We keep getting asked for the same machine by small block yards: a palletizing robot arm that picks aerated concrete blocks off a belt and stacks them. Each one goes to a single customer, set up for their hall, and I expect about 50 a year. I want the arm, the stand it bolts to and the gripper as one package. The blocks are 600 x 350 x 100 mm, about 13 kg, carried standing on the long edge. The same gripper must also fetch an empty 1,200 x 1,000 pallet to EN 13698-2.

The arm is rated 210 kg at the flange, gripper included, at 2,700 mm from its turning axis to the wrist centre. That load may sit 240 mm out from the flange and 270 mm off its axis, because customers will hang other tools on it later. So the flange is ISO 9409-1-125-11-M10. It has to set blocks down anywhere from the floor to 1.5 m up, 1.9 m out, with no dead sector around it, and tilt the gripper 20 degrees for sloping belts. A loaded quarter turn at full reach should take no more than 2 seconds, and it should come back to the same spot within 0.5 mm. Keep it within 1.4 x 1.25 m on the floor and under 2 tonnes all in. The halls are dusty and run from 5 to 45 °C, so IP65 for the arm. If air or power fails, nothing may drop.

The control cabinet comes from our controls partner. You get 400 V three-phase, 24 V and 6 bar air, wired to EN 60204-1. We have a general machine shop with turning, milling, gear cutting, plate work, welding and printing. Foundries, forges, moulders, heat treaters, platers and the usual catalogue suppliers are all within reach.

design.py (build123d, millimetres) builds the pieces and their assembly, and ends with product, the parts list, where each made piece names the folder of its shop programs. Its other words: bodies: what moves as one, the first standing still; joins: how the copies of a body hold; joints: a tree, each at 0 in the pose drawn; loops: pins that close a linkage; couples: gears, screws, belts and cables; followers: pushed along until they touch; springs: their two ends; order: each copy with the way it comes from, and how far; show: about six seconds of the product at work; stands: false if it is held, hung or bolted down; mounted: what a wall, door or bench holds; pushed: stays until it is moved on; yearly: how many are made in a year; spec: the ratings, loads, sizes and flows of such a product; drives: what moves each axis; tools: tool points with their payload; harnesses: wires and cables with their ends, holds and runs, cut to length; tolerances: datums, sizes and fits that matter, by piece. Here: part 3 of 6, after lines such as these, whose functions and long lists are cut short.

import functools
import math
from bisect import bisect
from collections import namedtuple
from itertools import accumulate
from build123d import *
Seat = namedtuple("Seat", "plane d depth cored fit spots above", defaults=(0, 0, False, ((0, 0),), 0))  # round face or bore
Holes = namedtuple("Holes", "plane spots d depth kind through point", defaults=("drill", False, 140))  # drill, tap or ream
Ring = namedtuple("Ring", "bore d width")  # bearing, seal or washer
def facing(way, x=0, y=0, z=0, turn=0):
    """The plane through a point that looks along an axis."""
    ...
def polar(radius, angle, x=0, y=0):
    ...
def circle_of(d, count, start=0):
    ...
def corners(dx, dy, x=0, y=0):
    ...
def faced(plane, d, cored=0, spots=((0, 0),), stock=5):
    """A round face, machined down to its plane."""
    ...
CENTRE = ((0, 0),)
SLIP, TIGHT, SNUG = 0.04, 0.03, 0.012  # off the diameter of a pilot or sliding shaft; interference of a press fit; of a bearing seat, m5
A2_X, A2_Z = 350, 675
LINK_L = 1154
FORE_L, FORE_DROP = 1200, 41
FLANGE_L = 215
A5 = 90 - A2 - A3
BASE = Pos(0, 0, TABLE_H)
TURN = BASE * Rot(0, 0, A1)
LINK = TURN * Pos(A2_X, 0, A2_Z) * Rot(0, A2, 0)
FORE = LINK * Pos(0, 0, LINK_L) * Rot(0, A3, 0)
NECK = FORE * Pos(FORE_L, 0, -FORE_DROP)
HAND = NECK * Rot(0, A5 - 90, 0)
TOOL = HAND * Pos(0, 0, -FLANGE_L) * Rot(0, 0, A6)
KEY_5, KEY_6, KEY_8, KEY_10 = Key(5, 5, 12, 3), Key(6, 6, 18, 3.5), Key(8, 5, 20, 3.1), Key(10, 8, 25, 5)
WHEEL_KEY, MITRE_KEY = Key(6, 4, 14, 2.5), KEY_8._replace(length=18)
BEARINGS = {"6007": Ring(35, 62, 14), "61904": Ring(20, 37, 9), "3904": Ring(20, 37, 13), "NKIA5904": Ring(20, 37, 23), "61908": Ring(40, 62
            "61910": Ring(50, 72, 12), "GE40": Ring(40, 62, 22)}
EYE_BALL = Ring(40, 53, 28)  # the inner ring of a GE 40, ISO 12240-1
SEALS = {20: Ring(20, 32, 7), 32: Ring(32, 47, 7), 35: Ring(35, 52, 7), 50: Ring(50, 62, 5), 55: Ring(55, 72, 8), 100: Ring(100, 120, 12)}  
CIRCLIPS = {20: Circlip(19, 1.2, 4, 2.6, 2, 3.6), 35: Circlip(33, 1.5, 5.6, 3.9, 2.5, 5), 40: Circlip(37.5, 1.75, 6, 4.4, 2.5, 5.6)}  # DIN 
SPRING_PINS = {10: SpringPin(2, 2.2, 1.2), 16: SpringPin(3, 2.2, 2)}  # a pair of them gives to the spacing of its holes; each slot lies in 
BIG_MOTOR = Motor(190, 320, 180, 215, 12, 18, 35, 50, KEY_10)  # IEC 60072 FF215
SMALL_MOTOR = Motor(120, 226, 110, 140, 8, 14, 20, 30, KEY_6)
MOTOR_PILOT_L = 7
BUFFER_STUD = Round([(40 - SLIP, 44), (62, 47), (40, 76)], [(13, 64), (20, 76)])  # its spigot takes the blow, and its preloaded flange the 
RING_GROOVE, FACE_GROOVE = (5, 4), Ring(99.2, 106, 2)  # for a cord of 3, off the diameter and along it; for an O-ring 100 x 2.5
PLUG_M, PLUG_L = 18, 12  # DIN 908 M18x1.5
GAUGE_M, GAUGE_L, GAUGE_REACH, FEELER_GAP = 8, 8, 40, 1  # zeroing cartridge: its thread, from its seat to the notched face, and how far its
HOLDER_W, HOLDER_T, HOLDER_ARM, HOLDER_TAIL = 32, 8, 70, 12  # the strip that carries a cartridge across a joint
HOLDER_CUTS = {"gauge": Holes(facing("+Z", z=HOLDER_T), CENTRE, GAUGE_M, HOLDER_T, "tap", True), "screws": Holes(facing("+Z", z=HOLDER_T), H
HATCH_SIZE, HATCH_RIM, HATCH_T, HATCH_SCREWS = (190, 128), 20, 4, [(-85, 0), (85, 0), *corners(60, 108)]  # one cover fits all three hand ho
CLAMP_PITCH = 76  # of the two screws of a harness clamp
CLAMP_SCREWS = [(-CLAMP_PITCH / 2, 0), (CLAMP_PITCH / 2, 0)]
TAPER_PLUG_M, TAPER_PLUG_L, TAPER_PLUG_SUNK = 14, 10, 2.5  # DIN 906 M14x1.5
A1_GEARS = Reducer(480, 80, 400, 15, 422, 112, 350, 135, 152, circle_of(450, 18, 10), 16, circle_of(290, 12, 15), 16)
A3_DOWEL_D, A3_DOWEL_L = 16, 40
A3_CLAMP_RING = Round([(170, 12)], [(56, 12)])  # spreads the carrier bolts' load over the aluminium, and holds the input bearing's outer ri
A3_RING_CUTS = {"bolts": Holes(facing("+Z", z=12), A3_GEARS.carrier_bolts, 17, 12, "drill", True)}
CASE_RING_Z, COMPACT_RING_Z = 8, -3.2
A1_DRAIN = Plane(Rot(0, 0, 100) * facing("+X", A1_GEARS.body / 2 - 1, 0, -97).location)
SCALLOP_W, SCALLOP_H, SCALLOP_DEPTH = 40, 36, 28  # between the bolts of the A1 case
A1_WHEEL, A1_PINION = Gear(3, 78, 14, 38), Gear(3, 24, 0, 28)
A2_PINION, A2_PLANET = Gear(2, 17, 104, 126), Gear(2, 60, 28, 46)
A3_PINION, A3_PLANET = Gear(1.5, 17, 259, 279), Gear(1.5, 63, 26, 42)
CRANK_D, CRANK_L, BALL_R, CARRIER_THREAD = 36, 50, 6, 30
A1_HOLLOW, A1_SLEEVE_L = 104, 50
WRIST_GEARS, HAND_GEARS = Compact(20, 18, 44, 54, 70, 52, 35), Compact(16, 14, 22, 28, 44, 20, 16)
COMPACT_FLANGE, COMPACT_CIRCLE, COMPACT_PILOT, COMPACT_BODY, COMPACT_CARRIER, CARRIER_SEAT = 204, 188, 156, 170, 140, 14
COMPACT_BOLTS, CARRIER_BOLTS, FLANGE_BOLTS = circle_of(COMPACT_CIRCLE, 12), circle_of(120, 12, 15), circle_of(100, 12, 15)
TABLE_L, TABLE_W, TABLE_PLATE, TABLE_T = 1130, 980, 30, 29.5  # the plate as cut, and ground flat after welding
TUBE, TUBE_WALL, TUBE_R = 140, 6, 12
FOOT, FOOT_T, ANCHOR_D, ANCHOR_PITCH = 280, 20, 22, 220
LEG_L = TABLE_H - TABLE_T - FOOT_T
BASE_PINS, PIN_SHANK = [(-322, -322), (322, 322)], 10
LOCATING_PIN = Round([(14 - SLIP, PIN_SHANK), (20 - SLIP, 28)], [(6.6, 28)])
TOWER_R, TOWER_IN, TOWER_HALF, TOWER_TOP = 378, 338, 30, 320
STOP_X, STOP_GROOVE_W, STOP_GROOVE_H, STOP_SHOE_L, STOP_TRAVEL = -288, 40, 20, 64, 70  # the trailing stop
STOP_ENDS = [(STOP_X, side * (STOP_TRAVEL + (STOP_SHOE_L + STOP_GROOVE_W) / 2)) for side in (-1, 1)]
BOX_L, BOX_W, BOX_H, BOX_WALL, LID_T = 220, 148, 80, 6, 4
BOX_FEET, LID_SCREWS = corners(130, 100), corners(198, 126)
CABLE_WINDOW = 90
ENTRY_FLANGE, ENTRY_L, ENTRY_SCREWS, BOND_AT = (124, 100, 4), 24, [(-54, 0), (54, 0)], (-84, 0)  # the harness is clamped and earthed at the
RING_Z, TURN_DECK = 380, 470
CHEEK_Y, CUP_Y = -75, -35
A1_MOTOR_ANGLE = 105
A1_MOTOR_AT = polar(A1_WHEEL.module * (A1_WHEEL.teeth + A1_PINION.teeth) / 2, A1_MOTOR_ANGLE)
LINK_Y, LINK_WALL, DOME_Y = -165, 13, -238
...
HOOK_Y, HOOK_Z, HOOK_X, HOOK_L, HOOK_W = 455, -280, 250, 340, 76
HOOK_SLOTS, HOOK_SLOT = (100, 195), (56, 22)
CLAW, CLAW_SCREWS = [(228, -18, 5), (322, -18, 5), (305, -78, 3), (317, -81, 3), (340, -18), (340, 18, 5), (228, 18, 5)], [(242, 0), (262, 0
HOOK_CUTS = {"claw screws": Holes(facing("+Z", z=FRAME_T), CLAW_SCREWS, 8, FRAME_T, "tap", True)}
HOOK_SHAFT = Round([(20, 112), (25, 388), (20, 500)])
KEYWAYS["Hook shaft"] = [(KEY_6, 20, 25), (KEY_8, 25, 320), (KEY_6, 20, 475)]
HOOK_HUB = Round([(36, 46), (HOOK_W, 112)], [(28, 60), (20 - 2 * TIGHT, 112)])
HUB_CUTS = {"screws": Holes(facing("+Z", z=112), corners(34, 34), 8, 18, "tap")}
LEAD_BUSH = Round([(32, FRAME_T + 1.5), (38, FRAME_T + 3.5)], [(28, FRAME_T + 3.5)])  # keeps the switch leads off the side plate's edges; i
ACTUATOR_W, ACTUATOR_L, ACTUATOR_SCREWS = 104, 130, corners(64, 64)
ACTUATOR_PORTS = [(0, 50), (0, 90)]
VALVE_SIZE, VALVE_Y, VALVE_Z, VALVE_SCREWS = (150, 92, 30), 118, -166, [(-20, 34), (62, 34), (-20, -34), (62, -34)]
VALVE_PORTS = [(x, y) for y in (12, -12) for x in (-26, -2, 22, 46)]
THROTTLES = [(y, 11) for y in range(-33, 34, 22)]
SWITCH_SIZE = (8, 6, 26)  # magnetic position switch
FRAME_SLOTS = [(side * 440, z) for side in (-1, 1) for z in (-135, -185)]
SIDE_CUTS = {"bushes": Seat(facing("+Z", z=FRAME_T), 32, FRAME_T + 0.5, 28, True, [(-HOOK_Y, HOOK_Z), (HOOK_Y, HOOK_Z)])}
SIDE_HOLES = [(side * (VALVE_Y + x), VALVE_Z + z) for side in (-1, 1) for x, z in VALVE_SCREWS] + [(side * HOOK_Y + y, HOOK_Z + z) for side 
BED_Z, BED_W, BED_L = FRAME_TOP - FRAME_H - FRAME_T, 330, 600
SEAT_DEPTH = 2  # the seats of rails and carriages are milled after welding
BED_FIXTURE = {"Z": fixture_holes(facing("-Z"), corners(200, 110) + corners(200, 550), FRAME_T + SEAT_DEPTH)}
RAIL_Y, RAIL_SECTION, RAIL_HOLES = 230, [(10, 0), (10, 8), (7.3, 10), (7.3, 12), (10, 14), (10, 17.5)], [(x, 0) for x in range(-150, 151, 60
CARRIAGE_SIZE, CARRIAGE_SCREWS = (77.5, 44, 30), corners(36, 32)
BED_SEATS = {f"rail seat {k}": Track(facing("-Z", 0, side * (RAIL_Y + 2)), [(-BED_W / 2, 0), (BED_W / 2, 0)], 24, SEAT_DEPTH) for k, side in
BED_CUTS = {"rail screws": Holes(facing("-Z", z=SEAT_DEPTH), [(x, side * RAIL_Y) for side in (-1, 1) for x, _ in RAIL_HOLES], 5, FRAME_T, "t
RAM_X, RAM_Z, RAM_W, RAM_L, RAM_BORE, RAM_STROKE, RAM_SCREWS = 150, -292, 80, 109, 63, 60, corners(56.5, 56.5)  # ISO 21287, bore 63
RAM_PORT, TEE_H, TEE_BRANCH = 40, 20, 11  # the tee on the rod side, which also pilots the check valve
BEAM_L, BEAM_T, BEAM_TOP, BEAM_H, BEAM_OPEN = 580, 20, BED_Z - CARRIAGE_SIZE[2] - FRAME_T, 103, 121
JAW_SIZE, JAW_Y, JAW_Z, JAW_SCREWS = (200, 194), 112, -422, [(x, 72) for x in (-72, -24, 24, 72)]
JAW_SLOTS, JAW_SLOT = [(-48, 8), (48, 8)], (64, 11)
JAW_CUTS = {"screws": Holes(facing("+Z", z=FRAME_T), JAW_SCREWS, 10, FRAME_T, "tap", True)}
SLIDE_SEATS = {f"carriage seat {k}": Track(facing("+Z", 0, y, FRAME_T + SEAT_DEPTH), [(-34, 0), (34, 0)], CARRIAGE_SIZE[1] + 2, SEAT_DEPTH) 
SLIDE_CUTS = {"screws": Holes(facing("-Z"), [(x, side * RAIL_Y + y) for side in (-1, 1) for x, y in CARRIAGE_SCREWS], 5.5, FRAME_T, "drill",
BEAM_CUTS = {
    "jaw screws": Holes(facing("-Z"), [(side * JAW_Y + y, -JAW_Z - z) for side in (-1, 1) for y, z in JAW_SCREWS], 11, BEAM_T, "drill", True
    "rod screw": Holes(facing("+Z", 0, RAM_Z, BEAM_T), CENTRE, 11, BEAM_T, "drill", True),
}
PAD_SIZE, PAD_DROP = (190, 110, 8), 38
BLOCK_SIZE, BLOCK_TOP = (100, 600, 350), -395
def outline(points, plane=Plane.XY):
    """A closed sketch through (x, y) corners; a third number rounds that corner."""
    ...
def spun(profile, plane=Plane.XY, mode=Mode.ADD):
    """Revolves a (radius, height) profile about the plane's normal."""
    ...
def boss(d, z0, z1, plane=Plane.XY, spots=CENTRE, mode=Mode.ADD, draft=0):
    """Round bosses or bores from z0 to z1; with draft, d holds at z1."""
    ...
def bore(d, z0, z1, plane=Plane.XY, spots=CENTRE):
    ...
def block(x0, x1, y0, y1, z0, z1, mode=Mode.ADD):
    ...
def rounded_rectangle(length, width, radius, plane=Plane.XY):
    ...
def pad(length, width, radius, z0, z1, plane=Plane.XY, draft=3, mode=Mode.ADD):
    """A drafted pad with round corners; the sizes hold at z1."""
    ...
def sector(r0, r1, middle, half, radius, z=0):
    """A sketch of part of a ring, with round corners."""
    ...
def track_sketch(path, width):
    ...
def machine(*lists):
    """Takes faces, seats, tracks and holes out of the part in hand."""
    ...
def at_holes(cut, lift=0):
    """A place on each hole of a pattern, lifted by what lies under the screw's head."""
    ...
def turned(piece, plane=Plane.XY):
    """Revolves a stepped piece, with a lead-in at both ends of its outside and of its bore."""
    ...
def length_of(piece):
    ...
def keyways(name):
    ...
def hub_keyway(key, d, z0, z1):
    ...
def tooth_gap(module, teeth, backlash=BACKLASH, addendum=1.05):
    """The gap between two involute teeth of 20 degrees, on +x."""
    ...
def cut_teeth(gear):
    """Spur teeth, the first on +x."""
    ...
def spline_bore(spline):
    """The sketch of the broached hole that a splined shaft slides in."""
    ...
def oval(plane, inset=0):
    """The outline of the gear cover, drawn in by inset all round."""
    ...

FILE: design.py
@functools.cache
def swing_frame_outside():
    with BuildPart() as outside:
        boss(BOWL_RIM[0], A6_Z - 3, BOWL_RIM[1])
        for z, *half_axes in BOWL:
            with BuildSketch(Plane.XY.offset(z)):
                Ellipse(*half_axes)
        loft()
        spun(FORK_RING, facing("+Y"))
        extrude(outline([(-100, -40), (-58, -150), (58, -150), (100, -40)], Plane.XZ.offset(-FORK_Y - 2)), 22, dir=(0, 1, 0), taper=3)
        pad(270, 13, 5, FORK_Y + 4, 80, facing("+Y"), draft=2)
        pad(24, 36, 11, -33, 3, Plane(A5_GAUGE.location * Pos(0, 6)), draft=2)
        pad(HOLDER_W, 42, 6, -30, 3, facing("+Y", 0, A6_HOLDER.origin.Y, A6_Z + 25), draft=2)
        boss(27, -24, 3, SWING_CUTS["plugs"].plane, A6_PLUGS, draft=3)
        loft([oval(facing("-Y", 0, y), inset) for y, inset in CHEEK_ROWS], ruled=True)
    return outside.part


@functools.cache
def swing_frame_rooms():
    with BuildPart() as rooms:
        spun([(0, -210), (74, -210), (74, -156, 3), (44, -156, 3), (44, -122, 10), (29, -89, 4), (0, -89)])
        boss(SLEEVE_D - 8, 20, 135, facing("-Y"), [(0, 0), (0, -2 * SPUR_STEP)])
        boss(COMPACT_BODY - 10, FORK_Y - 2, A5_Y + 20, facing("+Y"), draft=2)
    return rooms.part


def make_swing_frame():
    with BuildPart() as frame:
        add(swing_frame_outside())
        add(swing_frame_rooms(), mode=Mode.SUBTRACT)
        machine(SWING_FIXTURE, SWING_CUTS)
    return frame.part


@functools.cache
def gear_cover_outside():
    with BuildPart() as outside:
        loft([oval(Plane.XY.offset(z), inset) for z, inset in COVER_ROWS], ruled=True)
    return outside.part


def make_gear_cover():
    with BuildPart() as cover:
        add(gear_cover_outside())
        machine(COVER_CUTS, COVER_DRILLED)
    return cover.part


@functools.cache
def box_outside():
    with BuildPart() as outside:
        pad(BOX_L - 4, BOX_W - 4, 10, -BOX_H - 2, 2, facing("-Z"), draft=1.4)
        boss(44, -5, 1, BOX_GLAND)
    return outside.part


@functools.cache
def box_rooms():
    with BuildPart() as rooms:
        pad(BOX_L - 4 - 2 * BOX_WALL, BOX_W - 4 - 2 * BOX_WALL, 4, -BOX_H - 2, -BOX_WALL, facing("-Z"), 1.5)
        pad(BOX_L - 50, BOX_W - 50, 10, BOX_H, BOX_H + 30)
        boss(17, BOX_WALL - 1, BOX_H + 2, spots=LID_SCREWS, mode=Mode.SUBTRACT, draft=1)
        boss(11, BOX_WALL - 1, BOARD_Z + 2, spots=BOARD_SCREWS, mode=Mode.SUBTRACT, draft=3)
        boss(24, -16, 20, BOX_GLAND)
    return rooms.part


def make_junction_box():
    with BuildPart() as box:
        add(box_outside())
        add(box_rooms(), mode=Mode.SUBTRACT)
        machine(JUNCTION_CUTS)
    return box.part


def make_converter_box():
    with BuildPart() as box:
        add(box_outside())
        add(box_rooms(), mode=Mode.SUBTRACT)
        machine(CONVERTER_CUTS)
    return box.part


# ================================================================ turned pieces
def make_cable_tube():
    with BuildPart() as tube:
        turned(CABLE_TUBE)
    return tube.part


def make_tube_liner():
    count, width, length = LINER_SLITS
    with BuildPart() as liner:
        spun(TUBE_LINER)
        with BuildSketch(Plane.XY.offset(TUBE_LINER[1][1])):
            with PolarLocations(TUBE_LINER[1][0], count):
                Rectangle(10, width)
        extrude(amount=length, mode=Mode.SUBTRACT)
    return liner.part


def make_a3_clamp_ring():
    with BuildPart() as ring:
        turned(A3_CLAMP_RING)
        machine(A3_RING_CUTS)
    return ring.part


def make_a1_wheel():
    with BuildPart() as wheel:
        turned(A1_WHEEL_BLANK)
        cut_teeth(A1_WHEEL)
        machine(A1_WHEEL_CUTS)
    return wheel.part


def make_a1_pinion():
    with BuildPart() as pinion:
        turned(A1_PINION_BLANK)
        cut_teeth(A1_PINION)
        hub_keyway(KEY_10, BIG_MOTOR.shaft, 0, A1_PINION.z1)
    return pinion.part


def make_big_coupling():
    with BuildPart() as coupling:
        turned(BIG_COUPLING)
        hub_keyway(KEY_10, BIG_MOTOR.shaft, 0, length_of(BIG_COUPLING))
    return coupling.part


def make_small_coupling():
    with BuildPart() as coupling:
        turned(SMALL_COUPLING)
        hub_keyway(KEY_6, SMALL_MOTOR.shaft, 0, length_of(SMALL_COUPLING))
    return coupling.part


def splined_sleeve(blank, spline, motor):
    with BuildPart() as coupling:
        turned(blank)
        extrude(spline_bore(spline), length_of(blank), dir=(0, 0, 1), mode=Mode.SUBTRACT)
        hub_keyway(motor.key, motor.shaft, 0, length_of(blank))
    return coupling.part


@functools.cache
def make_spline_coupling():
    return splined_sleeve(SPLINE_COUPLING, SPLINE, SMALL_MOTOR)


def make_a3_coupling():
    return splined_sleeve(A3_COUPLING, A3_SPLINE, BIG_MOTOR)


def make_a2_input_shaft():
    with BuildPart() as shaft:
        turned(A2_INPUT)
        cut_teeth(A2_PINION)
        machine(keyways("A2 input shaft"))
    return shaft.part


def make_a3_input_shaft():
    with BuildPart() as shaft:
        turned(A3_INPUT)
        cut_teeth(A3_PINION)
        cut_teeth(A3_SPLINE)
    return shaft.part


def make_long_shaft():
    return make_ring(LONG_SHAFT)


@functools.cache
def make_spline_stub():
    with BuildPart() as stub:
        turned(SPLINE_STUB)
        cut_teeth(SPLINE)
    return stub.part


def make_a4_pinion():
    with BuildPart() as pinion:
        turned(A4_PINION_SHAFT)
        cut_teeth(A4_PINION)
        machine(keyways("Wrist pinion"))
    return pinion.part


def make_a5_pinion():
    with BuildPart() as pinion:
        turned(A5_PINION_SHAFT)
        cut_teeth(A5_PINION)
        machine(keyways("Wrist pinion"))
    return pinion.part


def make_a4_wheel():
    with BuildPart() as wheel:
        turned(A4_WHEEL)
        cut_teeth(WRIST_WHEEL)
        machine(keyways("A4 wheel"))
    return wheel.part


def make_a5_wheel():
    with BuildPart() as wheel:
        turned(A5_WHEEL)
        cut_teeth(WRIST_WHEEL)
        hub_keyway(WHEEL_KEY, A5_WHEEL_BORE, 0, WRIST_WHEEL.z1)
    return wheel.part


def make_a5_shaft():
    with BuildPart() as shaft:
        turned(A5_SHAFT)
        machine(keyways("A5 shaft"))
    return shaft.part

def make_a6_shaft():
    with BuildPart() as shaft:
        turned(A6_SHAFT)
        machine(keyways("A6 shaft"))
    return shaft.part


def make_a5_input_shaft():
    with BuildPart() as shaft:
        turned(A5_INPUT)
        machine(keyways("A5 input shaft"))
    return shaft.part


def make_a6_input_shaft():
    with BuildPart() as shaft:
        turned(A6_INPUT)
        machine(keyways("A6 input shaft"))
    return shaft.part


def make_cross_shaft():
    with BuildPart() as shaft:
        turned(CROSS_SHAFT)
        machine(keyways("Cross shaft"))
    return shaft.part


@functools.cache
def make_spur_wheel():
    with BuildPart() as wheel:
        turned(SPUR_BLANK)
        cut_teeth(HAND_SPUR)
        hub_keyway(KEY_5, SMALL_BEVEL.bore, 0, HAND_SPUR.z1)
    return wheel.part


def make_idler():
    with BuildPart() as idler:
        turned(IDLER_BLANK)
        cut_teeth(HAND_IDLER)
    return idler.part


def make_idler_pin():
    with BuildPart() as pin:
        turned(IDLER_PIN)
    return pin.part


def make_bearing_cartridge():
    with BuildPart() as cartridge:
        turned(CARTRIDGE)
    return cartridge.part


def make_bearing_sleeve():
    with BuildPart() as sleeve:
        turned(BEARING_SLEEVE)
    return sleeve.part


def make_bearing_plate():
    with BuildPart() as plate:
        turned(BEARING_PLATE)
        machine(PLATE_DRILLED, PLATE_CUTS)
    return plate.part


def make_gear_housing():
    with BuildPart() as housing:
        turned(GEAR_HOUSING)
        machine(HOUSING_DRILLED, HOUSING_CUTS)
    return housing.part


def make_a5_cap():
    with BuildPart() as cap:
        turned(A5_CAP)
        machine(A5_CAP_CUTS)
    return cap.part


def make_tool_flange():
    with BuildPart() as flange:
        turned(TOOL_FLANGE)
        machine(FLANGE_DRILLED, FLANGE_CUTS)
    return flange.part


def make_stop_nose():
    with BuildPart() as nose:
        turned(STOP_NOSE)
    return nose.part


def make_stop_post():
    with BuildPart() as post:
        turned(STOP_POST)
    return post.part


def make_barrel():
    with BuildPart() as barrel:
        turned(BARREL)
        machine(BARREL_VENT)
    return barrel.part


def make_barrel_plug():
    with BuildPart() as plug:
        turned(BARREL_PLUG)
    return plug.part


def make_piston_rod():
    with BuildPart() as rod:
        turned(PISTON_ROD)
    return rod.part


def make_piston():
    with BuildPart() as piston:
        turned(PISTON)
    return piston.part


def make_rod_gland():
    with BuildPart() as gland:
        turned(ROD_GLAND)
        machine(GLAND_CUTS)
    return gland.part


def make_pivot_pin():
    with BuildPart() as pin:
        turned(PIVOT_PIN)
    return pin.part


def make_crank_pin():
    with BuildPart() as pin:
        turned(CRANK_PIN)
        machine(CRANK_PIN_CUTS)
    return pin.part


def make_adapter():
    with BuildPart() as adapter:
        turned(ADAPTER)
        machine(ADAPTER_CUTS)
    return adapter.part


def make_hook_shaft():
    with BuildPart() as shaft:
        turned(HOOK_SHAFT)
        machine(keyways("Hook shaft"))
    return shaft.part


@functools.cache
def make_hook_hub():
    with BuildPart() as hub:
        turned(HOOK_HUB)
        hub_keyway(KEY_6, HOOK_SHAFT.outside[0][0], 0, length_of(HOOK_HUB))
        machine(HUB_CUTS)
    return hub.part


def make_buffer_stud():
    with BuildPart() as stud:
        turned(BUFFER_STUD)
    return stud.part


def make_eye_spacer():
    with BuildPart() as spacer:
        turned(EYE_SPACER)
    return spacer.part


def make_lead_bush():
    with BuildPart() as bush:
        turned(LEAD_BUSH)
    return bush.part


# ================================================================ sawn, cut and bent pieces
def pierce(spots, d):
    """Round holes in the sketch in hand."""
    with Locations(*spots):
        Circle(d / 2, mode=Mode.SUBTRACT)


@functools.cache
def box_tube(length):
    with BuildPart() as tube:
        with BuildSketch():
            RectangleRounded(TUBE, TUBE, TUBE_R)
            RectangleRounded(TUBE - 2 * TUBE_WALL, TUBE - 2 * TUBE_WALL, TUBE_R - TUBE_WALL, mode=Mode.SUBTRACT)
        extrude(amount=length)
        machine(VENT)
    return tube.part


def make_table_leg():
    return box_tube(LEG_L)


def make_long_rail():
    return box_tube(TABLE_L - 2 * TUBE)


def make_short_rail():
    return box_tube(TABLE_W - 2 * TUBE)


def make_table_top(machined=True):
    with BuildPart() as top:
        with BuildSketch():
            RectangleRounded(TABLE_L, TABLE_W, TUBE_R)
        extrude(amount=TABLE_T if machined else TABLE_PLATE)
        if machined:
            machine(TABLE_CUTS)
    return top.part


def make_table_foot():
    with BuildPart() as foot:
        with BuildSketch():
            RectangleRounded(FOOT, FOOT, TUBE_R)
            pierce(corners(ANCHOR_PITCH, ANCHOR_PITCH), ANCHOR_D)
        extrude(amount=FOOT_T)
    return foot.part


def make_stop_lug(machined=True):
    with BuildPart() as lug:
        with BuildSketch():
            add(sector(A1_GEARS.body / 2 + 0.5, A1_GEARS.flange / 2 + 4, 0, STOP_LUG_HALF, 5))
            add(outline(STOP_TONGUE + [(x, -y, *radius) for x, y, *radius in STOP_TONGUE[::-1]]))
            pierce([(STOP_NOSE_R, 0)], STOP_NOSE.outside[0][0])
        extrude(amount=STOP_LUG_T)
        if machined:
            machine(STOP_LUG_CUTS)
    return lug.part


def make_notch_plate(machined=True):
    with BuildPart() as plate:
        extrude(sector(A1_GEARS.body / 2 + 0.5, A1_GAUGE_R + 7, 180, NOTCH_PLATE_HALF, 5), STOP_LUG_T)
        if machined:
            machine(NOTCH_PLATE_CUTS)
    return plate.part


def make_gauge_holder(machined=True):
    with BuildPart() as holder:
        with BuildSketch():
            with Locations((-HOLDER_ARM / 2, 0)):
                RectangleRounded(HOLDER_ARM + 2 * HOLDER_TAIL, HOLDER_W, 8)
        extrude(amount=HOLDER_T)
        if machined:
            machine(HOLDER_CUTS)
    return holder.part


def make_hatch_cover():
    with BuildPart() as cover:
        with BuildSketch():
            SlotOverall(*HATCH_SIZE)
            pierce(HATCH_SCREWS, 5.5)
        extrude(amount=HATCH_T)
    return cover.part


def make_stop_shoe(machined=True):
    with BuildPart() as shoe:
        with BuildSketch():
            SlotOverall(STOP_SHOE_L, STOP_GROOVE_W - 0.6, rotation=90)
        extrude(amount=STOP_GROOVE_H)
        if machined:
            machine(SHOE_CUTS)
    return shoe.part


def make_stop_cover(machined=True):
    with BuildPart() as cover:
        with BuildSketch():
            add(sector(STOP_COVER_IN, TOWER_R - 2, 180, TOWER_HALF + 1, 8))
            add(track_sketch(STOP_ENDS, STOP_GROOVE_W), mode=Mode.SUBTRACT)
        extrude(amount=STOP_COVER_T)
        if machined:
            machine(STOP_COVER_CUTS)
    return cover.part


def eye_cuts(eye):
    bearing, end = BEARINGS["GE40"], facing("+X", eye.stem, 0, eye.thick / 2)
    shoulder = (eye.thick - bearing.width) / 2
    return {"bearing seat": Seat(facing("+Z", z=eye.thick), bearing.d - TIGHT, eye.thick - shoulder, 0, True), "pin way": Seat(facing("+Z", z=shoulder), 56, shoulder + 0.5),
            "end": faced(end, 96, stock=3), "thread": Holes(end, CENTRE, 27, 47, "tap", True) if eye is REAR_EYE else Holes(end, CENTRE, 27, 35, "tap")}


def eye_plate(eye, machined):
    with BuildPart() as plate:
        with BuildSketch():
            Circle(eye.d / 2)
            Rectangle(eye.stem + 2, eye.width, align=(Align.MIN, Align.CENTER))
        extrude(amount=eye.thick)
        if machined:
            machine(eye_cuts(eye))
    return plate.part


def make_rear_eye(machined=True):
    return eye_plate(REAR_EYE, machined)


def make_rod_eye(machined=True):
    return eye_plate(ROD_EYE, machined)


def make_manifold(machined=True):
    with BuildPart() as manifold:
        with BuildSketch():
            Circle(MANIFOLD_D / 2)
            RectangleRounded(MANIFOLD_W, 2 * MANIFOLD_HALF + 4, 8)
        extrude(amount=MANIFOLD_T)
        if machined:
            machine(MANIFOLD_CUTS)
    return manifold.part


def make_pin_plate():
    with BuildPart() as plate:
        with BuildSketch():
            SlotOverall(*CAP_SIZE[:2])
            pierce(CAP_SCREWS, 6.6)
            pierce(PIN_SCREWS, 9)
        extrude(amount=CAP_SIZE[2])
    return plate.part


def make_box_lid():
    with BuildPart() as lid:
        with BuildSketch():
            RectangleRounded(BOX_L, BOX_W, 12)
            pierce(LID_SCREWS, 6.6)
        extrude(amount=LID_T)
    return lid.part


def make_box_gasket():
    with BuildPart() as gasket:
        with BuildSketch():
            RectangleRounded(BOX_L, BOX_W, 12)
            RectangleRounded(BOX_L - 16, BOX_W - 16, 42, mode=Mode.SUBTRACT)
            pierce(LID_SCREWS, CLAMP_WASHER.d + 0.4)
        extrude(amount=GASKET_T)
    return gasket.part


def make_connector_plate(machined=True):
    with BuildPart() as plate:
        add(make_box_lid())
        with BuildSketch():
            with Locations(POWER_AT):
                RectangleRounded(*POWER_SOCKET, 3)
        extrude(amount=LID_T, mode=Mode.SUBTRACT)
        if machined:
            machine(CONNECTOR_CUTS)
    return plate.part


def make_converter_board():
    with BuildPart() as board:
        with BuildSketch():
            Rectangle(BOARD_L, BOARD_W)
            pierce(BOARD_SCREWS, 4.3)
        extrude(amount=BOARD_T)
    return board.part


def angle_cuts(angle):
    (spots, d), t = angle.foot_holes, angle.thick
    return {"foot": Holes(facing("-Z"), [(x, -y) for x, y in spots], d, t, "drill", True),
            **{f"leg {k}": Holes(facing("-Y"), [(x, z)], m, t, "tap", True) for k, (x, z, m) in enumerate(angle.leg_holes, 1)}}


def angle_bracket(angle):
    """The foot lies on z = 0 and runs to +y; the leg stands on y = 0."""
    t = angle.thick
    with BuildPart() as bracket:
        extrude(outline([(0, 0, (BEND_R + 1) * t), (angle.foot, 0), (angle.foot, t), (t, t, BEND_R * t), (t, angle.leg), (0, angle.leg)], Plane.YZ), angle.width / 2, both=True)
        fillet(bracket.edges().filter_by(Axis.Z).group_by(Axis.Y)[-1] + bracket.edges().filter_by(Axis.Y).group_by(Axis.Z)[-1], BRACKET_R)
        machine(angle_cuts(angle))
    return bracket.part


def make_clamp_bracket():
    return angle_bracket(CLAMP_ANGLE)


def make_conduit_bracket():
    return angle_bracket(CONDUIT_ANGLE)


def make_elbow_bracket():
    return angle_bracket(ELBOW_ANGLE)


def clamp_half(d, height):
    """Half of a harness clamp: the bundle runs along y through the origin, and the screws bear at z = height."""
    with BuildPart() as half:
        with BuildSketch(Plane.XZ):
            Circle(d / 2 + CLAMP_WALL)
            Rectangle(2 * d, d, align=(Align.CENTER, Align.MIN), mode=Mode.INTERSECT)
        extrude(amount=CLAMP_W / 2, both=True)
        rise, width = CLAMP_RIB
        with BuildSketch(Plane.XZ.offset(-CLAMP_W / 2), Plane.XZ.offset(CLAMP_W / 2 - width)):
            Circle(d / 2 + CLAMP_WALL + rise)
            Rectangle(2 * d, d, align=(Align.CENTER, Align.MIN), mode=Mode.INTERSECT)
        extrude(amount=width)
        with BuildSketch():
            SlotCenterToCenter(CLAMP_PITCH, 18)
            if height > d / 2:
                RectangleRounded(CLAMP_PITCH - 10, CLAMP_W, 6)
        extrude(amount=height)
        bore(d, -CLAMP_W, CLAMP_W, Plane.XZ)
        bore(6.6, 0, height, spots=CLAMP_SCREWS)
    return half.part


def make_bundle_saddle():
    return clamp_half(BUNDLE_D, CLAMP_H)


def make_bundle_cap():
    return clamp_half(BUNDLE_D, CLAMP_EAR)


def make_conduit_saddle():
    return clamp_half(CONDUIT_D, CLAMP_H)


def make_conduit_post():
    return clamp_half(CONDUIT_D, POST_H)


def make_conduit_cap():
    return clamp_half(CONDUIT_D, CLAMP_EAR)


def make_top_plate(machined=True):
    with BuildPart() as plate:
        with BuildSketch():
            RectangleRounded(FRAME_W, TOP_PLATE_W, 12)
            pierce(CENTRE, TOP_PLATE_CUTS["pilot"].cored)
        extrude(amount=TOP_PLATE_T)
        if machined:
            machine(TOP_PLATE_CUTS, TOP_PLATE_DRILLED)
    return plate.part


@functools.cache
def make_side_plate(machined=True):
    """Drawn in the clamp's y and z."""
    with BuildPart() as plate:
        with BuildSketch():
            with Locations((0, FRAME_TOP - FRAME_H / 2)):
                RectangleRounded(FRAME_L, FRAME_H, 4)
            with Locations(*[(y, z + 15) for y, z in SIDE_CUTS["bushes"].spots]):
                RectangleRounded(100, 130, 18)
            with Locations(*FRAME_SLOTS):
                SlotOverall(70, 11, mode=Mode.SUBTRACT)
            for side in (-1, 1):
                with Locations((side * (VALVE_Y + 10), VALVE_Z)):
                    RectangleRounded(92, 42, 6, mode=Mode.SUBTRACT)
            pierce(SIDE_HOLES, 9)
            pierce(SIDE_CUTS["bushes"].spots, SIDE_CUTS["bushes"].cored)
            pierce([(0, VALVE_Z + 18)], 26)
            pierce([(0, VALVE_Z - 18)], LEAD_BUSH.outside[0][0])
        extrude(amount=FRAME_T)
        if machined:
            machine(SIDE_CUTS)
    return plate.part


@functools.cache
def make_cross_bar(machined=True):
    with BuildPart() as bar:
        with BuildSketch():
            with Locations((0, -FRAME_H / 2)):
                Rectangle(FRAME_W - 2 * FRAME_T, FRAME_H)
            with Locations((0, -FRAME_H / 2 - 8)):
                RectangleRounded(216, 70, 14, mode=Mode.SUBTRACT)
        extrude(amount=CROSS_T)
        if machined:
            machine(CROSS_CUTS)
    return bar.part


def make_clamp_bed(machined=True):
    with BuildPart() as bed:
        with BuildSketch():
            RectangleRounded(BED_W, BED_L, 8)
            with Locations((0, -145), (0, 145)):
                RectangleRounded(200, 90, 15, mode=Mode.SUBTRACT)
        extrude(amount=FRAME_T + SEAT_DEPTH)
        if machined:
            machine(BED_FIXTURE, BED_SEATS, BED_CUTS)
    return bed.part


def make_cylinder_hanger():
    with BuildPart() as hanger:
        with BuildSketch():
            add(outline([(-60, BED_Z - SEAT_DEPTH - RAM_Z), (-44, -44, 8), (44, -44, 8), (60, BED_Z - SEAT_DEPTH - RAM_Z)]))
            pierce(RAM_SCREWS, 9)
            pierce(CENTRE, 22)
        extrude(amount=FRAME_T)
    return hanger.part


def make_jaw_slide(machined=True):
    with BuildPart() as slide:
        with BuildSketch():
            with Locations((6, 0)):
                Rectangle(BEAM_T + 12, 2 * RAIL_Y)
            with Locations((0, -RAIL_Y), (0, RAIL_Y)):
                RectangleRounded(64, 110, 6)
        extrude(amount=FRAME_T + SEAT_DEPTH)
        if machined:
            machine(SLIDE_SEATS, SLIDE_CUTS)
    return slide.part


def make_jaw_beam(machined=True):
    """Drawn in the clamp's y and z."""
    with BuildPart() as beam:
        with BuildSketch():
            with Locations((0, BEAM_TOP - BEAM_H / 2)):
                RectangleRounded(BEAM_L, BEAM_H, 4)
        extrude(amount=BEAM_T)
        if machined:
            machine(BEAM_CUTS)
    return beam.part


@functools.cache
def make_jaw_plate(machined=True):
    with BuildPart() as plate:
        with BuildSketch():
            RectangleRounded(*JAW_SIZE, 5)
            with Locations(*JAW_SLOTS):
                SlotOverall(*JAW_SLOT, rotation=90, mode=Mode.SUBTRACT)
        extrude(amount=FRAME_T)
        if machined:
            machine(JAW_CUTS)
    return plate.part


def make_jaw_pad():
    with BuildPart() as rubber:
        with BuildSketch():
            RectangleRounded(*PAD_SIZE[:2], 5)
        extrude(amount=PAD_SIZE[2])
    return rubber.part


@functools.cache
def make_hook_arm(machined=True):
    with BuildPart() as arm:
        with BuildSketch():
            Circle(HOOK_W / 2)
            Rectangle(HOOK_L, HOOK_W, align=(Align.MIN, Align.CENTER))
            with Locations(*[(x, 0) for x in HOOK_SLOTS]):
                SlotOverall(*HOOK_SLOT, mode=Mode.SUBTRACT)
            with Locations((HOOK_L, 0)):
                RectangleRounded(130, 36, 8, mode=Mode.SUBTRACT)
            pierce(HUB_CUTS["screws"].spots, 9)
        extrude(amount=FRAME_T)
        if machined:
            machine(HOOK_CUTS)
    return arm.part


def make_hook_claw():
    with BuildPart() as claw:
        with BuildSketch():
            add(outline(CLAW))
            pierce(CLAW_SCREWS, 9)
        extrude(amount=FRAME_T)
    return claw.part


# ================================================================ bought parts
HEADS = {4: (7, 3), 5: (8.5, 4), 6: (10, 5), 8: (13, 6), 10: (16, 8), 12: (18, 10), 16: (24, 14)}  # ISO 4762: head and key


def hexagon(across, z0, z1, mode=Mode.ADD):
    extrude(outline(circle_of(across / math.cos(math.pi / 6), 6), Plane.XY.offset(z0)), z1 - z0, mode=mode)


@functools.cache
def make_screw(d, length):
    with BuildPart() as screw:
        spun([(0, -length), (d / 2 - 0.5, -length), (d / 2, 0.5 - length), (d / 2, 0), (HEADS[d][0] / 2, 0), (HEADS[d][0] / 2, 0.9 * d), (0.44 * HEADS[d][0], d), (0, d)])
        hexagon(HEADS[d][1], 0.45 * d, d, Mode.SUBTRACT)
    return screw.part


def make_hex_bolt(d, length, across, head):
    with BuildPart() as bolt:
        boss(d, -length, 0)
        hexagon(across, 0, head)
    return bolt.part


@functools.cache
def make_ring(size):
    """A washer, seal, tube or needle sleeve that stands on z = 0."""
    with BuildPart() as ring:
        boss(size.d, 0, size.width)
        bore(size.bore, 0, size.width)
    return ring.part


def make_piston_guide():
    with BuildPart() as guide:
        add(make_ring(PISTON_GUIDE))
        with Locations((PISTON_GUIDE.d / 2, 0, 0)):
            Box(10, 2, 2 * PISTON_GUIDE.width, mode=Mode.SUBTRACT)  # the slit lets it spring over the piston
    return guide.part


def make_round(size):
    with BuildPart() as part:
        turned(size)
    return part.part


def make_dowel(d, length):
    with BuildPart() as dowel:
        boss(d, 0, length)
        chamfer(dowel.edges().filter_by(GeomType.CIRCLE), d / 10)
    return dowel.part


def make_spring_pin(d, length):
    """Its slot looks along x."""
    size = SPRING_PINS[d]
    with BuildPart() as pin:
        boss(d, 0, length)
        chamfer(pin.edges().filter_by(GeomType.CIRCLE), size.chamfer, size.wall / 2)
        bore(d - 2 * size.wall, 0, length)
        block(0, d, -size.slot / 2, size.slot / 2, 0, length, Mode.SUBTRACT)
    return pin.part


def make_locating_pin(flattened):
    with BuildPart() as pin:
        turned(LOCATING_PIN)
        for side in (-1, 1) * flattened:
            block(side * 7, side * 11, -11, 11, PIN_SHANK, length_of(LOCATING_PIN), Mode.SUBTRACT)
    return pin.part


def make_nut(d, across, height):
    with BuildPart() as nut:
        hexagon(across, 0, height)
        bore(d, 0, height)
    return nut.part


def ring_groove(d, z):
    """The groove of an O-ring round a pilot."""
    depth, width = RING_GROOVE
    add(Pos(0, 0, z - width / 2) * make_ring(Ring(d - depth, d + 1, width)), mode=Mode.SUBTRACT)


@functools.cache
def make_eye_ring(outer):
    size = BEARINGS["GE40"]
    with BuildPart() as ring:
        with Locations((0, 0, size.width / 2)):
            Cylinder(size.d / 2, size.width if outer else EYE_BALL.width)
            Sphere(EYE_BALL.d / 2 + 0.02 * outer, mode=Mode.SUBTRACT if outer else Mode.INTERSECT)
        bore(size.bore, -size.width, 2 * size.width)
    return ring.part


@functools.cache
def make_bearing_ring(name, outer):
    """One ring of a bearing; the inner one carries the row of balls."""
    size = BEARINGS[name]
    pitch, ball = (size.d + size.bore) / 4, (size.d - size.bore) / 8
    with BuildPart() as ring:
        add(make_ring(Ring(2 * pitch + ball, size.d, size.width) if outer else Ring(size.bore, 2 * pitch - ball, size.width)))
        with Locations((0, 0, size.width / 2)):
            Torus(pitch, ball + 0.02 * outer, mode=Mode.SUBTRACT if outer else Mode.ADD)
    return ring.part


def make_lip_seal(d):
    shaft, seat, width = SEALS[d].bore / 2, SEALS[d].d / 2, SEALS[d].width
    with BuildPart() as seal:
        spun([(shaft + 1, 0), (seat, 0), (seat, width), (seat - 1.5, width), (seat - 1.5, 1.5), (shaft + 2.5, 1.5), (shaft + 2.5, width - 1), (shaft, width - 1), (shaft, width - 2.5)])
    return seal.part


@functools.cache
def make_o_ring(d, cord):
    with BuildPart() as ring:
        Torus((d + cord) / 2, cord / 2)
    return ring.part


@functools.cache
def make_circlip(d):
    size = CIRCLIPS[d]
    inner, across = size.groove / 2, (size.gap + size.lug) / 2
    with BuildPart() as clip:
        with BuildSketch():
            with Locations((0, 0.2 * size.back)):
                Circle(inner + 0.8 * size.back)
            Rectangle(size.gap + 2 * size.lug, inner + size.lug, align=(Align.CENTER, Align.MAX))
            Circle(inner + size.lug, mode=Mode.INTERSECT)
            Circle(inner, mode=Mode.SUBTRACT)
            Rectangle(size.gap, 2 * inner, align=(Align.CENTER, Align.MAX), mode=Mode.SUBTRACT)
            pierce([(side * across, -math.sqrt((inner + size.lug / 2) ** 2 - across ** 2)) for side in (-1, 1)], size.hole)
        extrude(amount=size.thick)
    return clip.part


@functools.cache
def make_key(size):
    with BuildPart() as key:
        with BuildSketch():
            SlotOverall(size.length, size.width, rotation=90)
        extrude(amount=size.height)
    return key.part


def motor_bore(motor):
    return round(0.87 * motor.square)


def motor_bearings(motor, play, mode):
    """The rotor's two ball bearings, or their seats."""
    for z in (0.02, 0.77):
        boss(2 * (motor.shaft + play), z * motor.length - play, (z + 0.055) * motor.length + play, mode=mode)


def socket_places(motor, turn):
    """The power and the signal socket on a motor's +x side; at turn 90 they look to its rear."""
    return [facing("+X", motor.square / 2, y, 0.8 * motor.length).location * Rot(0, 0, turn) for y in (-SOCKET_Y, SOCKET_Y)]


@functools.cache
def make_motor_case(motor):
    """Flange on z = 0, the shaft toward -z."""
    side, length, screws = motor.square, motor.length, circle_of(motor.circle, 4, 45)
    with BuildPart() as case:
        with BuildSketch():
            Rectangle(side, side)
            Circle(motor.circle / 2 + 1.25 * motor.screw, mode=Mode.INTERSECT)
        extrude(amount=0.88 * length)
        with BuildSketch(Plane.XY.offset(motor.flange)):
            with Locations(*corners(side, side)):
                RectangleRounded(side / 3, side / 3, 0.6 * motor.screw)
        extrude(amount=length, mode=Mode.SUBTRACT)
        for seam in (0.14, 0.56, 0.71):
            with BuildSketch(Plane.XY.offset(seam * length)):
                Rectangle(side + 2, side + 2)
                Rectangle(side - 2, side - 2, mode=Mode.SUBTRACT)
            extrude(amount=1.5, mode=Mode.SUBTRACT)
        pad(0.76 * side, 0.76 * side, 0.24 * side, 0.87 * length, length)
        boss(0.06 * side, length - 1, length + 2, spots=corners(0.5 * side, 0.5 * side))  # heads of the end cover's screws
        boss(motor.pilot - SLIP, -MOTOR_PILOT_L, 0)
        ring_groove(motor.pilot, -MOTOR_PILOT_L / 2)
        bore(motor.screw + 1.5, 0, motor.flange, spots=screws)
        bore(motor_bore(motor), 0.1 * length, 0.74 * length)
        bore(0.6 * side, 0.86 * length, 0.98 * length)
        bore(motor.shaft + 0.1, -MOTOR_PILOT_L, 0.9 * length)
        motor_bearings(motor, 0.03, Mode.SUBTRACT)
        for place in socket_places(motor, 0):
            bore(20, -7, 0, Plane(place))
    return case.part

@functools.cache
def make_motor_stator(motor):
    outer, inner, length = motor_bore(motor) / 2, 0.3 * motor_bore(motor), motor.length
    with BuildPart() as stator:
        spun([(inner, 0.11 * length, 4), (outer - 6, 0.11 * length, 4), (outer - 6, 0.17 * length), (outer, 0.17 * length), (outer, 0.52 * length), (outer - 6, 0.52 * length),
              (outer - 6, 0.58 * length, 4), (inner, 0.58 * length, 4)])
    return stator.part


@functools.cache
def make_motor_rotor(motor):
    with BuildPart() as rotor:
        boss(motor.shaft, -motor.reach, 0.96 * motor.length)
        boss(0.6 * motor_bore(motor) - 1.6, 0.17 * motor.length, 0.52 * motor.length)
        motor_bearings(motor, 0, Mode.ADD)
        add(key_place(motor.key, motor.shaft, motor.key.length / 2 + 1 - motor.reach) * make_key(motor.key))
    return rotor.part


@functools.cache
def make_motor_brake(motor):
    with BuildPart() as brake:
        boss(0.9 * motor_bore(motor), 0.65 * motor.length, 0.74 * motor.length)
        boss(0.75 * motor_bore(motor), 0.61 * motor.length, 0.65 * motor.length)
        bore(motor.shaft + 1, 0, motor.length)
    return brake.part


@functools.cache
def make_motor_resolver(motor):
    with BuildPart() as resolver:
        boss(motor.shaft + 32, 0.86 * motor.length, 0.95 * motor.length)
        bore(motor.shaft + 1, 0, motor.length)
    return resolver.part


@functools.cache
def make_motor_socket():
    with BuildPart() as socket:
        boss(20, -6, 0)
        boss(SOCKET_D - 2, 0, SOCKET_H)
        boss(SOCKET_D, -14, SOCKET_L, facing("+X", z=SOCKET_H))
    return socket.part


def ball_rows(gears):
    """Where the two angular-contact rows of a main reducer lie."""
    return [Pos(0, 0, z) for z in (18 - gears.body_l, -8)]


def make_ball_row(d):
    with BuildPart() as row:
        Torus(d / 2, BALL_R)
    return row.part


def make_main_case(gears, planets=None):
    """planets: the pinion and the crank wheels of a reducer whose first stage lies in its skirt."""
    with BuildPart() as case:
        boss(gears.flange, -gears.thick, 0)
        if planets:
            pinion, planet = planets
            boss(gears.pilot - 14, 0, gears.pilot_l - 1)
            bore(planet.module * (pinion.teeth + 2 * planet.teeth + 2) + 2.5, 0, gears.pilot_l)
        else:
            with BuildSketch(Plane.XY.offset(-gears.thick)):
                with PolarLocations(gears.flange / 2, len(gears.bolts)):
                    RectangleRounded(2 * SCALLOP_DEPTH, SCALLOP_W, 9)
            extrude(amount=SCALLOP_H, mode=Mode.SUBTRACT)
        boss(gears.body, -gears.body_l, 0)
        boss(gears.pilot - SLIP, 0, 15 if not planets else 19)
        ring_groove(gears.pilot, CASE_RING_Z)
        if not planets:
            bore(25, 0, 2, A1_DRAIN)
            bore(PLUG_M, -PLUG_L - 3, 0, A1_DRAIN)
            bore(6, -32, 0, Plane(A1_DRAIN.location * Pos(0, 0, -PLUG_L) * Rot(35, 0, 0)))
        bore(gears.carrier + 1, -gears.body_l, 19)
        bore(gears.screw + 1.5, -gears.thick, 0, spots=gears.bolts)
        with Locations(*ball_rows(gears)):
            Torus(gears.carrier / 2, BALL_R + 0.03, mode=Mode.SUBTRACT)
    return case.part


def crank_spots(pinion, planet):
    return circle_of(planet.module * (pinion.teeth + planet.teeth), 3)


def make_main_carrier(gears, planets=None):
    with BuildPart() as carrier:
        boss(gears.carrier - SLIP, -gears.carrier_l, 14)
        bore(gears.carrier_screw, -gears.carrier_l, CARRIER_THREAD - gears.carrier_l, spots=gears.carrier_bolts)
        if planets:
            bore(gears.bore, -gears.carrier_l, 14)
            add(Pos(0, 0, -gears.carrier_l) * make_ring(FACE_GROOVE), mode=Mode.SUBTRACT)
            for spot in gears.dowels:
                bore(A3_DOWEL_D, -gears.carrier_l, A3_DOWEL_L / 2 - gears.carrier_l, spots=[spot])
            bore(CRANK_D + 0.06, planets[1].z0 - CRANK_L - 0.1, 14, spots=crank_spots(*planets))
        else:
            bore(gears.bore, -A1_SLEEVE_L, 14)
            bore(A1_HOLLOW, -gears.carrier_l, 0)
            with Locations((0, 0, -A1_SLEEVE_L / 2)):
                Torus(gears.bore / 2, BALL_R + 0.03, mode=Mode.SUBTRACT)
        with Locations(*ball_rows(gears)):
            Torus(gears.carrier / 2, BALL_R, mode=Mode.SUBTRACT)
    return carrier.part


@functools.cache
def make_crank(planet):
    with BuildPart() as crank:
        boss(planet.module * (planet.teeth + 2), planet.z0, planet.z1)
        cut_teeth(planet)
        boss(CRANK_D, planet.z0 - CRANK_L, planet.z0)
    return crank.part


def make_a1_input():
    with BuildPart() as sleeve:
        boss(A1_GEARS.bore - 0.1, 0.1 - A1_SLEEVE_L, A1_WHEEL_Z)
        boss(A1_WHEEL_BLANK.inside[0][0] - SLIP, 0, A1_WHEEL_Z + 5)
        with Locations((0, 0, -A1_SLEEVE_L / 2)):
            Torus(A1_GEARS.bore / 2, BALL_R)
        bore(A1_HOLLOW, -A1_SLEEVE_L, A1_WHEEL_Z + 5)
        bore(8, A1_WHEEL_Z - 16, A1_WHEEL_Z, spots=A1_WHEEL_CUTS["screws"].spots)
    return sleeve.part


@functools.cache
def make_compact_case(gears):
    with BuildPart() as case:
        boss(COMPACT_PILOT - SLIP, -gears.back, 0)
        ring_groove(COMPACT_PILOT, COMPACT_RING_Z)
        boss(COMPACT_FLANGE, 0, gears.thick)
        boss(COMPACT_BODY - SLIP, 0, gears.body_l)
        bore(COMPACT_CARRIER + 1, -gears.back, gears.body_l)
        bore(9, 0, gears.thick, spots=COMPACT_BOLTS)
        with Locations((0, 0, gears.body_l - 14)):
            Torus(COMPACT_CARRIER / 2 + 2.5, BALL_R + 0.03, mode=Mode.SUBTRACT)
    return case.part


@functools.cache
def make_compact_carrier(gears):
    with BuildPart() as carrier:
        boss(COMPACT_CARRIER - SLIP, 0, gears.face)
        if gears is WRIST_GEARS:
            bore(gears.hub + 0.1, -gears.back, gears.face)
            bore(10.5, 0, gears.face, spots=CARRIER_BOLTS)
            bore(17, 0, CARRIER_SEAT, spots=CARRIER_BOLTS)
        else:
            bore(gears.hub + 0.1, -gears.back, gears.hub_end + 0.1)
            bore(8, gears.face - 14, gears.face, spots=FLANGE_BOLTS)
        with Locations((0, 0, gears.body_l - 14)):
            Torus(COMPACT_CARRIER / 2 + 2.5, BALL_R)  # the output bearing's rollers
            Torus(gears.hub / 2, BALL_R / 2 + 0.03, mode=Mode.SUBTRACT)
    return carrier.part


@functools.cache
def make_compact_input(gears, key):
    with BuildPart() as sleeve:
        boss(gears.hub, -gears.back, gears.hub_end)
        boss(COMPACT_CARRIER, 1 - gears.back, -0.5)  # the cycloid discs
        bore(17, -gears.back, 0, spots=CARRIER_BOLTS)
        with Locations((0, 0, gears.body_l - 14)):
            Torus(gears.hub / 2, BALL_R / 2)
        bore(gears.bore, -gears.back, gears.hub_end)
        hub_keyway(key, gears.bore, -gears.back, gears.hub_end)
    return sleeve.part


@functools.cache
def make_bevel(size):
    """One wheel of a bought mitre pair, its apex at the origin. A gap lies a quarter pitch from the keyway, so that two like wheels mesh."""
    heel = size.module * size.teeth / 2
    toe = heel - size.face / math.sqrt(2)

    def on_back_cone(r, modules):
        """A point that many modules above the pitch cone, where its radius is r."""
        rise = modules * size.module * r / heel / math.sqrt(2)
        return r + rise, r - rise

    with BuildPart() as wheel:
        recess, rim = on_back_cone(toe, -1.3), on_back_cone(heel, -1.8)
        front = [(recess[0], size.front), recess] if size.front > recess[1] else [(2 * toe - size.front, size.front)]
        spun([(size.bore / 2, size.front), *front, on_back_cone(toe, 1), on_back_cone(heel, 1), rim, (size.hub / 2, rim[1] + 2), (size.hub / 2, size.back), (size.bore / 2, size.back)])
        gap = loft([Plane((0, 0, 2 * r), x_dir=(1, 0, -1), z_dir=(1, 0, 1)) * tooth_gap(size.module * r / heel, size.teeth * math.sqrt(2)) for r in (toe - 1, heel + 1)], ruled=True, mode=Mode.PRIVATE)
        with PolarLocations(0, size.teeth, 90 / size.teeth):
            add(gap, mode=Mode.SUBTRACT)
        hub_keyway(size.key, size.bore, size.front, size.back)
    return wheel.part


@functools.cache
def make_oil_plug():
    with BuildPart() as plug:
        boss(PLUG_M, -PLUG_L, 0)
        boss(23, 0, 4)
        hexagon(8, -4, 4, Mode.SUBTRACT)
    return plug.part


@functools.cache
def make_taper_plug():
    with BuildPart() as plug:
        boss(TAPER_PLUG_M, -TAPER_PLUG_L, 0)
        chamfer(plug.edges().filter_by(GeomType.CIRCLE), 0.9)
        hexagon(7, -5, 0, Mode.SUBTRACT)
    return plug.part


@functools.cache
def make_fitting(thread, inside, across, d, outside, hole=0):
    """A screwed-in part with a hexagon on z = 0: gland, panel socket, bulkhead union, earth stud, charging valve or zeroing cartridge."""
    with BuildPart() as fitting:
        boss(thread, -inside, 0)
        hexagon(across, 0, 6)
        boss(d, 0, outside)
        if hole:
            bore(hole, -inside, outside)
    return fitting.part


def make_zeroing_cartridge():
    with BuildPart() as cartridge:
        add(make_fitting(GAUGE_M, GAUGE_L, 14, 12, 18))
        spun([(0, FEELER_GAP - GAUGE_REACH), (1.5, FEELER_GAP + 1.5 - GAUGE_REACH), (1.5, 6 - GAUGE_REACH), (3.1, 6 - GAUGE_REACH), (3.1, 0), (0, 0)])
    return cartridge.part


def make_cable_entry():
    with BuildPart() as entry:
        with BuildSketch():
            SlotOverall(*ENTRY_FLANGE[:2])
            pierce(ENTRY_SCREWS, 6.6)
        extrude(amount=ENTRY_FLANGE[2])
        boss(CABLE_WINDOW - 20, -ENTRY_L, 0)
        bore(BUNDLE_D, -ENTRY_L, ENTRY_FLANGE[2])
    return entry.part


def make_earth_bar():
    width, length, height = EARTH_BAR
    with BuildPart() as bar:
        block(-width / 2, width / 2, -length / 2, length / 2, 0, height)
        boss(5.5, height, height + 4, spots=EARTH_WAYS)  # the terminal screws
        bore(4.3, -width, width, facing("+X", z=height / 2), [(y, 0) for _, y in EARTH_WAYS])
        bore(4.3, 0, height, spots=EARTH_BAR_SCREWS)
    return bar.part


def make_power_socket():
    with BuildPart() as socket:
        with BuildSketch():
            RectangleRounded(*POWER_FLANGE, 4)
            pierce(POWER_SCREWS, 4.5)
        extrude(amount=5)
        extrude(rounded_rectangle(POWER_SOCKET[0] - 1, POWER_SOCKET[1] - 1, 4, Plane.XY.offset(-LID_T)), 34)
        extrude(rounded_rectangle(POWER_SOCKET[0] - 9, POWER_SOCKET[1] - 9, 2, Plane.XY.offset(16)), 20, mode=Mode.SUBTRACT)
    return socket.part


@functools.cache
def make_cable_clip(d):
    """A P-clip: its screw on the z axis, the cable along y."""
    with BuildPart() as clip:
        block(-7, CLIP_OFFSET, -CLIP_W / 2, CLIP_W / 2, 0, CLIP_T)
        loop = facing("+Y", CLIP_OFFSET, 0, d / 2 + CLIP_T)
        boss(d + 2 * CLIP_T - 0.4, -CLIP_W / 2, CLIP_W / 2, loop)
        bore(d - 0.2, -CLIP_W, CLIP_W, loop)
        bore(5.3, 0, CLIP_T)
    return clip.part


def make_accumulator():
    with BuildPart() as accumulator:
        spun(ACCUMULATOR)
        for size in ACCUMULATOR_HEXAGONS:
            hexagon(*size)
        with Locations((0, 0, ACCUMULATOR_SEAM)):
            Torus(58, 3)
        spun([(0, -14), (4, -14), (4, 19), (53, 28, 43), (53, 144, 41), (0, 154)], mode=Mode.SUBTRACT)
        boss(114, ACCUMULATOR_SEAM - 1.5, ACCUMULATOR_SEAM + 1.5)  # the diaphragm
    return accumulator.part


def make_manometer():
    with BuildPart() as gauge:
        boss(14, -12, 0)
        hexagon(17, 0, 12)
        dial = facing("-X", z=MANOMETER_UP)
        boss(MANOMETER_D, -MANOMETER_T / 2, MANOMETER_T / 2, dial)
        bore(MANOMETER_D - 6, MANOMETER_T / 2 - 3, MANOMETER_T, dial)
        extrude(outline([(-8, -5), (-5, -8), (17, 17)], dial.offset(MANOMETER_T / 2 - 3)), 1.5)
        with BuildSketch(dial.offset(MANOMETER_T / 2 - 3)):
            with PolarLocations(MANOMETER_D / 2 - 7, MANOMETER_TICKS, -135, 270, endpoint=True):
                Rectangle(5, 0.8)
        extrude(amount=-0.3, mode=Mode.SUBTRACT)
    return gauge.part


def make_bellows():
    step = (BELLOWS_L - 36) / (2 * BELLOWS_FOLDS)
    nose, rod = ROD_GLAND.outside[-1][0] / 2, PISTON_ROD.outside[2][0] / 2
    skin = [(nose + 4, 0), (nose + 4, 10), *[(BELLOWS_R[k % 2], 10 + k * step) for k in range(1, 2 * BELLOWS_FOLDS + 1)], (rod + 4, BELLOWS_L - 10), (rod + 4, BELLOWS_L)]
    with BuildPart() as bellows:
        spun(skin + [(r - 4, z) for r, z in skin[::-1]])
        for r, z in ((nose, 1), (rod, BELLOWS_L - 7)):
            add(Pos(0, 0, z) * make_ring(Ring(2 * r + 7, 2 * r + 10, 5)))  # band clamps
    return bellows.part


def rail_section(play=0):
    half = [(y + play, z + play * (z > 15)) for y, z in RAIL_SECTION]
    return outline(half + [(-y, z) for y, z in half[::-1]], Plane.YZ)


def make_guide_rail():
    with BuildPart() as rail:
        extrude(rail_section(), BED_W / 2, both=True)
        with Locations(*[(x, y, RAIL_SECTION[-1][1]) for x, y in RAIL_HOLES]):
            CounterBoreHole(3, 4.75, 8.5)
    return rail.part


def make_carriage():
    length, width, height = CARRIAGE_SIZE
    with BuildPart() as carriage:
        block(-length / 2, length / 2, 0.5 - width / 2, width / 2 - 0.5, 4.6, height - 1.5)
        block(-25, 25, -width / 2, width / 2, 4.6, height)
        extrude(rail_section(0.05), length, both=True, mode=Mode.SUBTRACT)
        bore(5, height - 7, height, spots=CARRIAGE_SCREWS)
    return carriage.part


def make_air_cylinder():
    """Front face on z = 0, the rod toward -z."""
    with BuildPart() as cylinder:
        extrude(rounded_rectangle(RAM_W, RAM_W, 12), RAM_L)
        bore(RAM_BORE, 16, RAM_STROKE + 32)
        bore(16.1, 0, 16)
        bore(8, 0, 15, spots=RAM_SCREWS)
        bore(14, RAM_STROKE + 32, RAM_L)
        boss(13, -2, TEE_H, facing("+Y", 0, RAM_W / 2, RAM_PORT))
        boss(12, 0, TEE_BRANCH, facing("-X", 0, RAM_W / 2 + TEE_BRANCH, RAM_PORT))
    return cylinder.part


def make_air_piston():
    """The rod's end on z = 0."""
    reach = RAM_X - BEAM_OPEN - BEAM_T / 2 + RAM_STROKE + 16
    with BuildPart() as piston:
        boss(16, 0, reach)
        boss(RAM_BORE - 0.1, reach, reach + 16)
        bore(10, 0, 17)
    return piston.part


def make_position_switch():
    """It lies on y = 0, and its lead leaves the end on z = 0 toward +z."""
    width, height, length = SWITCH_SIZE
    with BuildPart() as switch:
        block(-width / 2, width / 2, 0, height, -length, 0)
        fillet(switch.edges().filter_by(Axis.Z).group_by(Axis.Y)[-1], 2)
    return switch.part


def make_check_valve():
    with BuildPart() as valve:
        boss(14, -10, 0)
        spun([(0, 0), (24, 0), (24, 22, 8), (0, 22)])
        boss(16, -38, 38, facing("+X", z=11))
    return valve.part


def make_actuator_case():
    with BuildPart() as case:
        extrude(rounded_rectangle(ACTUATOR_W, ACTUATOR_W, 14), ACTUATOR_L)
        bore(40.1, 0, ACTUATOR_L)
        bore(76, 24.9, ACTUATOR_L - 24.9)
        bore(8, 0, 16, spots=ACTUATOR_SCREWS)
        boss(13, -2, 8, facing("-Y", 0, -ACTUATOR_W / 2), ACTUATOR_PORTS)
    return case.part


def make_actuator_vane():
    with BuildPart() as vane:
        boss(40, 1, ACTUATOR_L)
        block(-37.8, 0, -3, 3, 25, ACTUATOR_L - 25)
        bore(25 + SLIP, 0, ACTUATOR_L)
        for z0, z1 in ((0, 42), (68, ACTUATOR_L)):  # it fits the shaft only at the key, so the bushes alone guide that
            bore(26, z0, z1)
        hub_keyway(KEY_8, 25, 0, ACTUATOR_L)
    return vane.part


def make_valve_block():
    length, height, thick = VALVE_SIZE
    with BuildPart() as valve:
        extrude(rounded_rectangle(length, height, 4), thick - 8)
        for y in (-height / 4, height / 4):
            block(6 - length / 2, length / 2 - 6, y - 19, y + 19, 0, thick)
        boss(13, -FRAME_T - 4, 0, spots=VALVE_PORTS)
        boss(10, -1, 16, facing("+X", length / 2), THROTTLES)
        bore(8, 0, 12, spots=VALVE_SCREWS)
    return valve.part


def make_block():
    with BuildPart() as stone:
        Box(*BLOCK_SIZE, align=(Align.MIN, Align.CENTER, Align.MAX))
    return stone.part


# ================================================================ places
def on(frame, way, x=0, y=0, z=0, turn=0):
    """A place in a link's frame whose z looks along one of its axes."""
    return frame * facing(way, x, y, z).location * Rot(0, 0, turn)


def up(z, turn=0):
    return Pos(0, 0, z) * Rot(0, 0, turn)


def over(z=0):
    """Turns a place over about its x, so that keys stay in line."""
    return Pos(0, 0, z) * Rot(180, 0, 0)


def each(place, spots):
    return [place * Pos(x, y, 0) for x, y in spots]


def screwed(frame, cut, lift=0):
    return [frame * place for place in at_holes(cut, lift)]


def key_place(key, d, z):
    return facing("+X", d / 2 - key.sunk, 0, z).location


def keyed(place, name, index=0):
    return place * key_place(*KEYWAYS[name][index])


def meshing(first, second, angle):
    """The place of a gear that stands at an angle from the first and meshes with it."""
    return Pos(*polar(first.module * (first.teeth + second.teeth) / 2, angle)) * Rot(0, 0, angle + 180 + (180 + angle * first.teeth) / second.teeth)


A1_CASE, A1_CARRIER = TURN * up(RING_Z), BASE * up(RING_Z)
A2_CASE, A2_CARRIER = on(LINK, "-Y", 0, LINK_Y), on(TURN, "-Y", A2_X, LINK_Y, A2_Z)
A3_CASE, A3_CARRIER = on(LINK, "-Y", 0, LINK_Y, LINK_L), on(FORE, "-Y", 0, LINK_Y)
A4_CASE = on(NECK, "+X", A4_X)
A5_CASE, A5_CARRIER = on(HAND, "-Y", 0, A5_Y), on(NECK, "-Y", 0, A5_Y)
A6_CASE, A6_CARRIER = on(HAND, "-Z", z=A6_Z, turn=15), on(TOOL, "-Z", z=FLANGE_L + A6_Z)
MOTORS = [on(TURN, "+Z", *A1_MOTOR_AT, TURN_DECK, A1_MOTOR_ANGLE), on(TURN, "+Y", A2_X, CUP_Y, A2_Z, 180), on(FORE, "+Y", 0, A3_MOTOR_Y, turn=90),
          *[on(FORE, "-X", FORE_BACK, 0, z - FORE_DROP) for _, z in SHAFTS], on(NECK, "-X", PLATE_X - 3)]
SOCKETS = [[motor * place for place in socket_places(size, turn)] for motor, size, turn in zip(MOTORS, [BIG_MOTOR] * 3 + [SMALL_MOTOR] * 3, (-90, 90, -90, -90, -90, 90))]
A1_PINION_AT = TURN * up(TURN_DECK - BIG_MOTOR.reach) * meshing(A1_WHEEL, A1_PINION, A1_MOTOR_ANGLE)
INPUTS = [on(TURN, "-Y", A2_X, CUP_Y - BIG_MOTOR.reach - END_GAP, A2_Z), on(FORE, "-Y", 0, A3_MOTOR_Y - BIG_MOTOR.reach - END_GAP)]
PINIONS = [on(NECK, "+X", PINION_X) * meshing(WRIST_WHEEL, A4_PINION, angle) for angle in (90, -90)]
LONG_SHAFTS = [place * up(-SHAFT_FLOAT - LONG_SHAFT_L, 180 / SPLINE.teeth) for place in PINIONS]
ROTORS = [A1_PINION_AT * up(BIG_MOTOR.reach), *[place * over(-BIG_MOTOR.reach - END_GAP) for place in (INPUTS[0], INPUTS[1] * up(0, 180 / A3_SPLINE.teeth))],
          *[place * up(0, -180 / SPLINE.teeth) * over(-SMALL_MOTOR.reach - SHAFT_FLOAT) for place in LONG_SHAFTS], MOTORS[5] * up(0, A5)]
WRIST_AXIS = on(NECK, "+X")
WRIST_PLATE, WRIST_HOUSING = WRIST_AXIS * up(PLATE_X - 3), WRIST_AXIS * up(HOUSING_X)
SPUR_AXES = [on(HAND, "-Y", turn=-90)]  # the upper cross shaft, the idler and the lower cross shaft
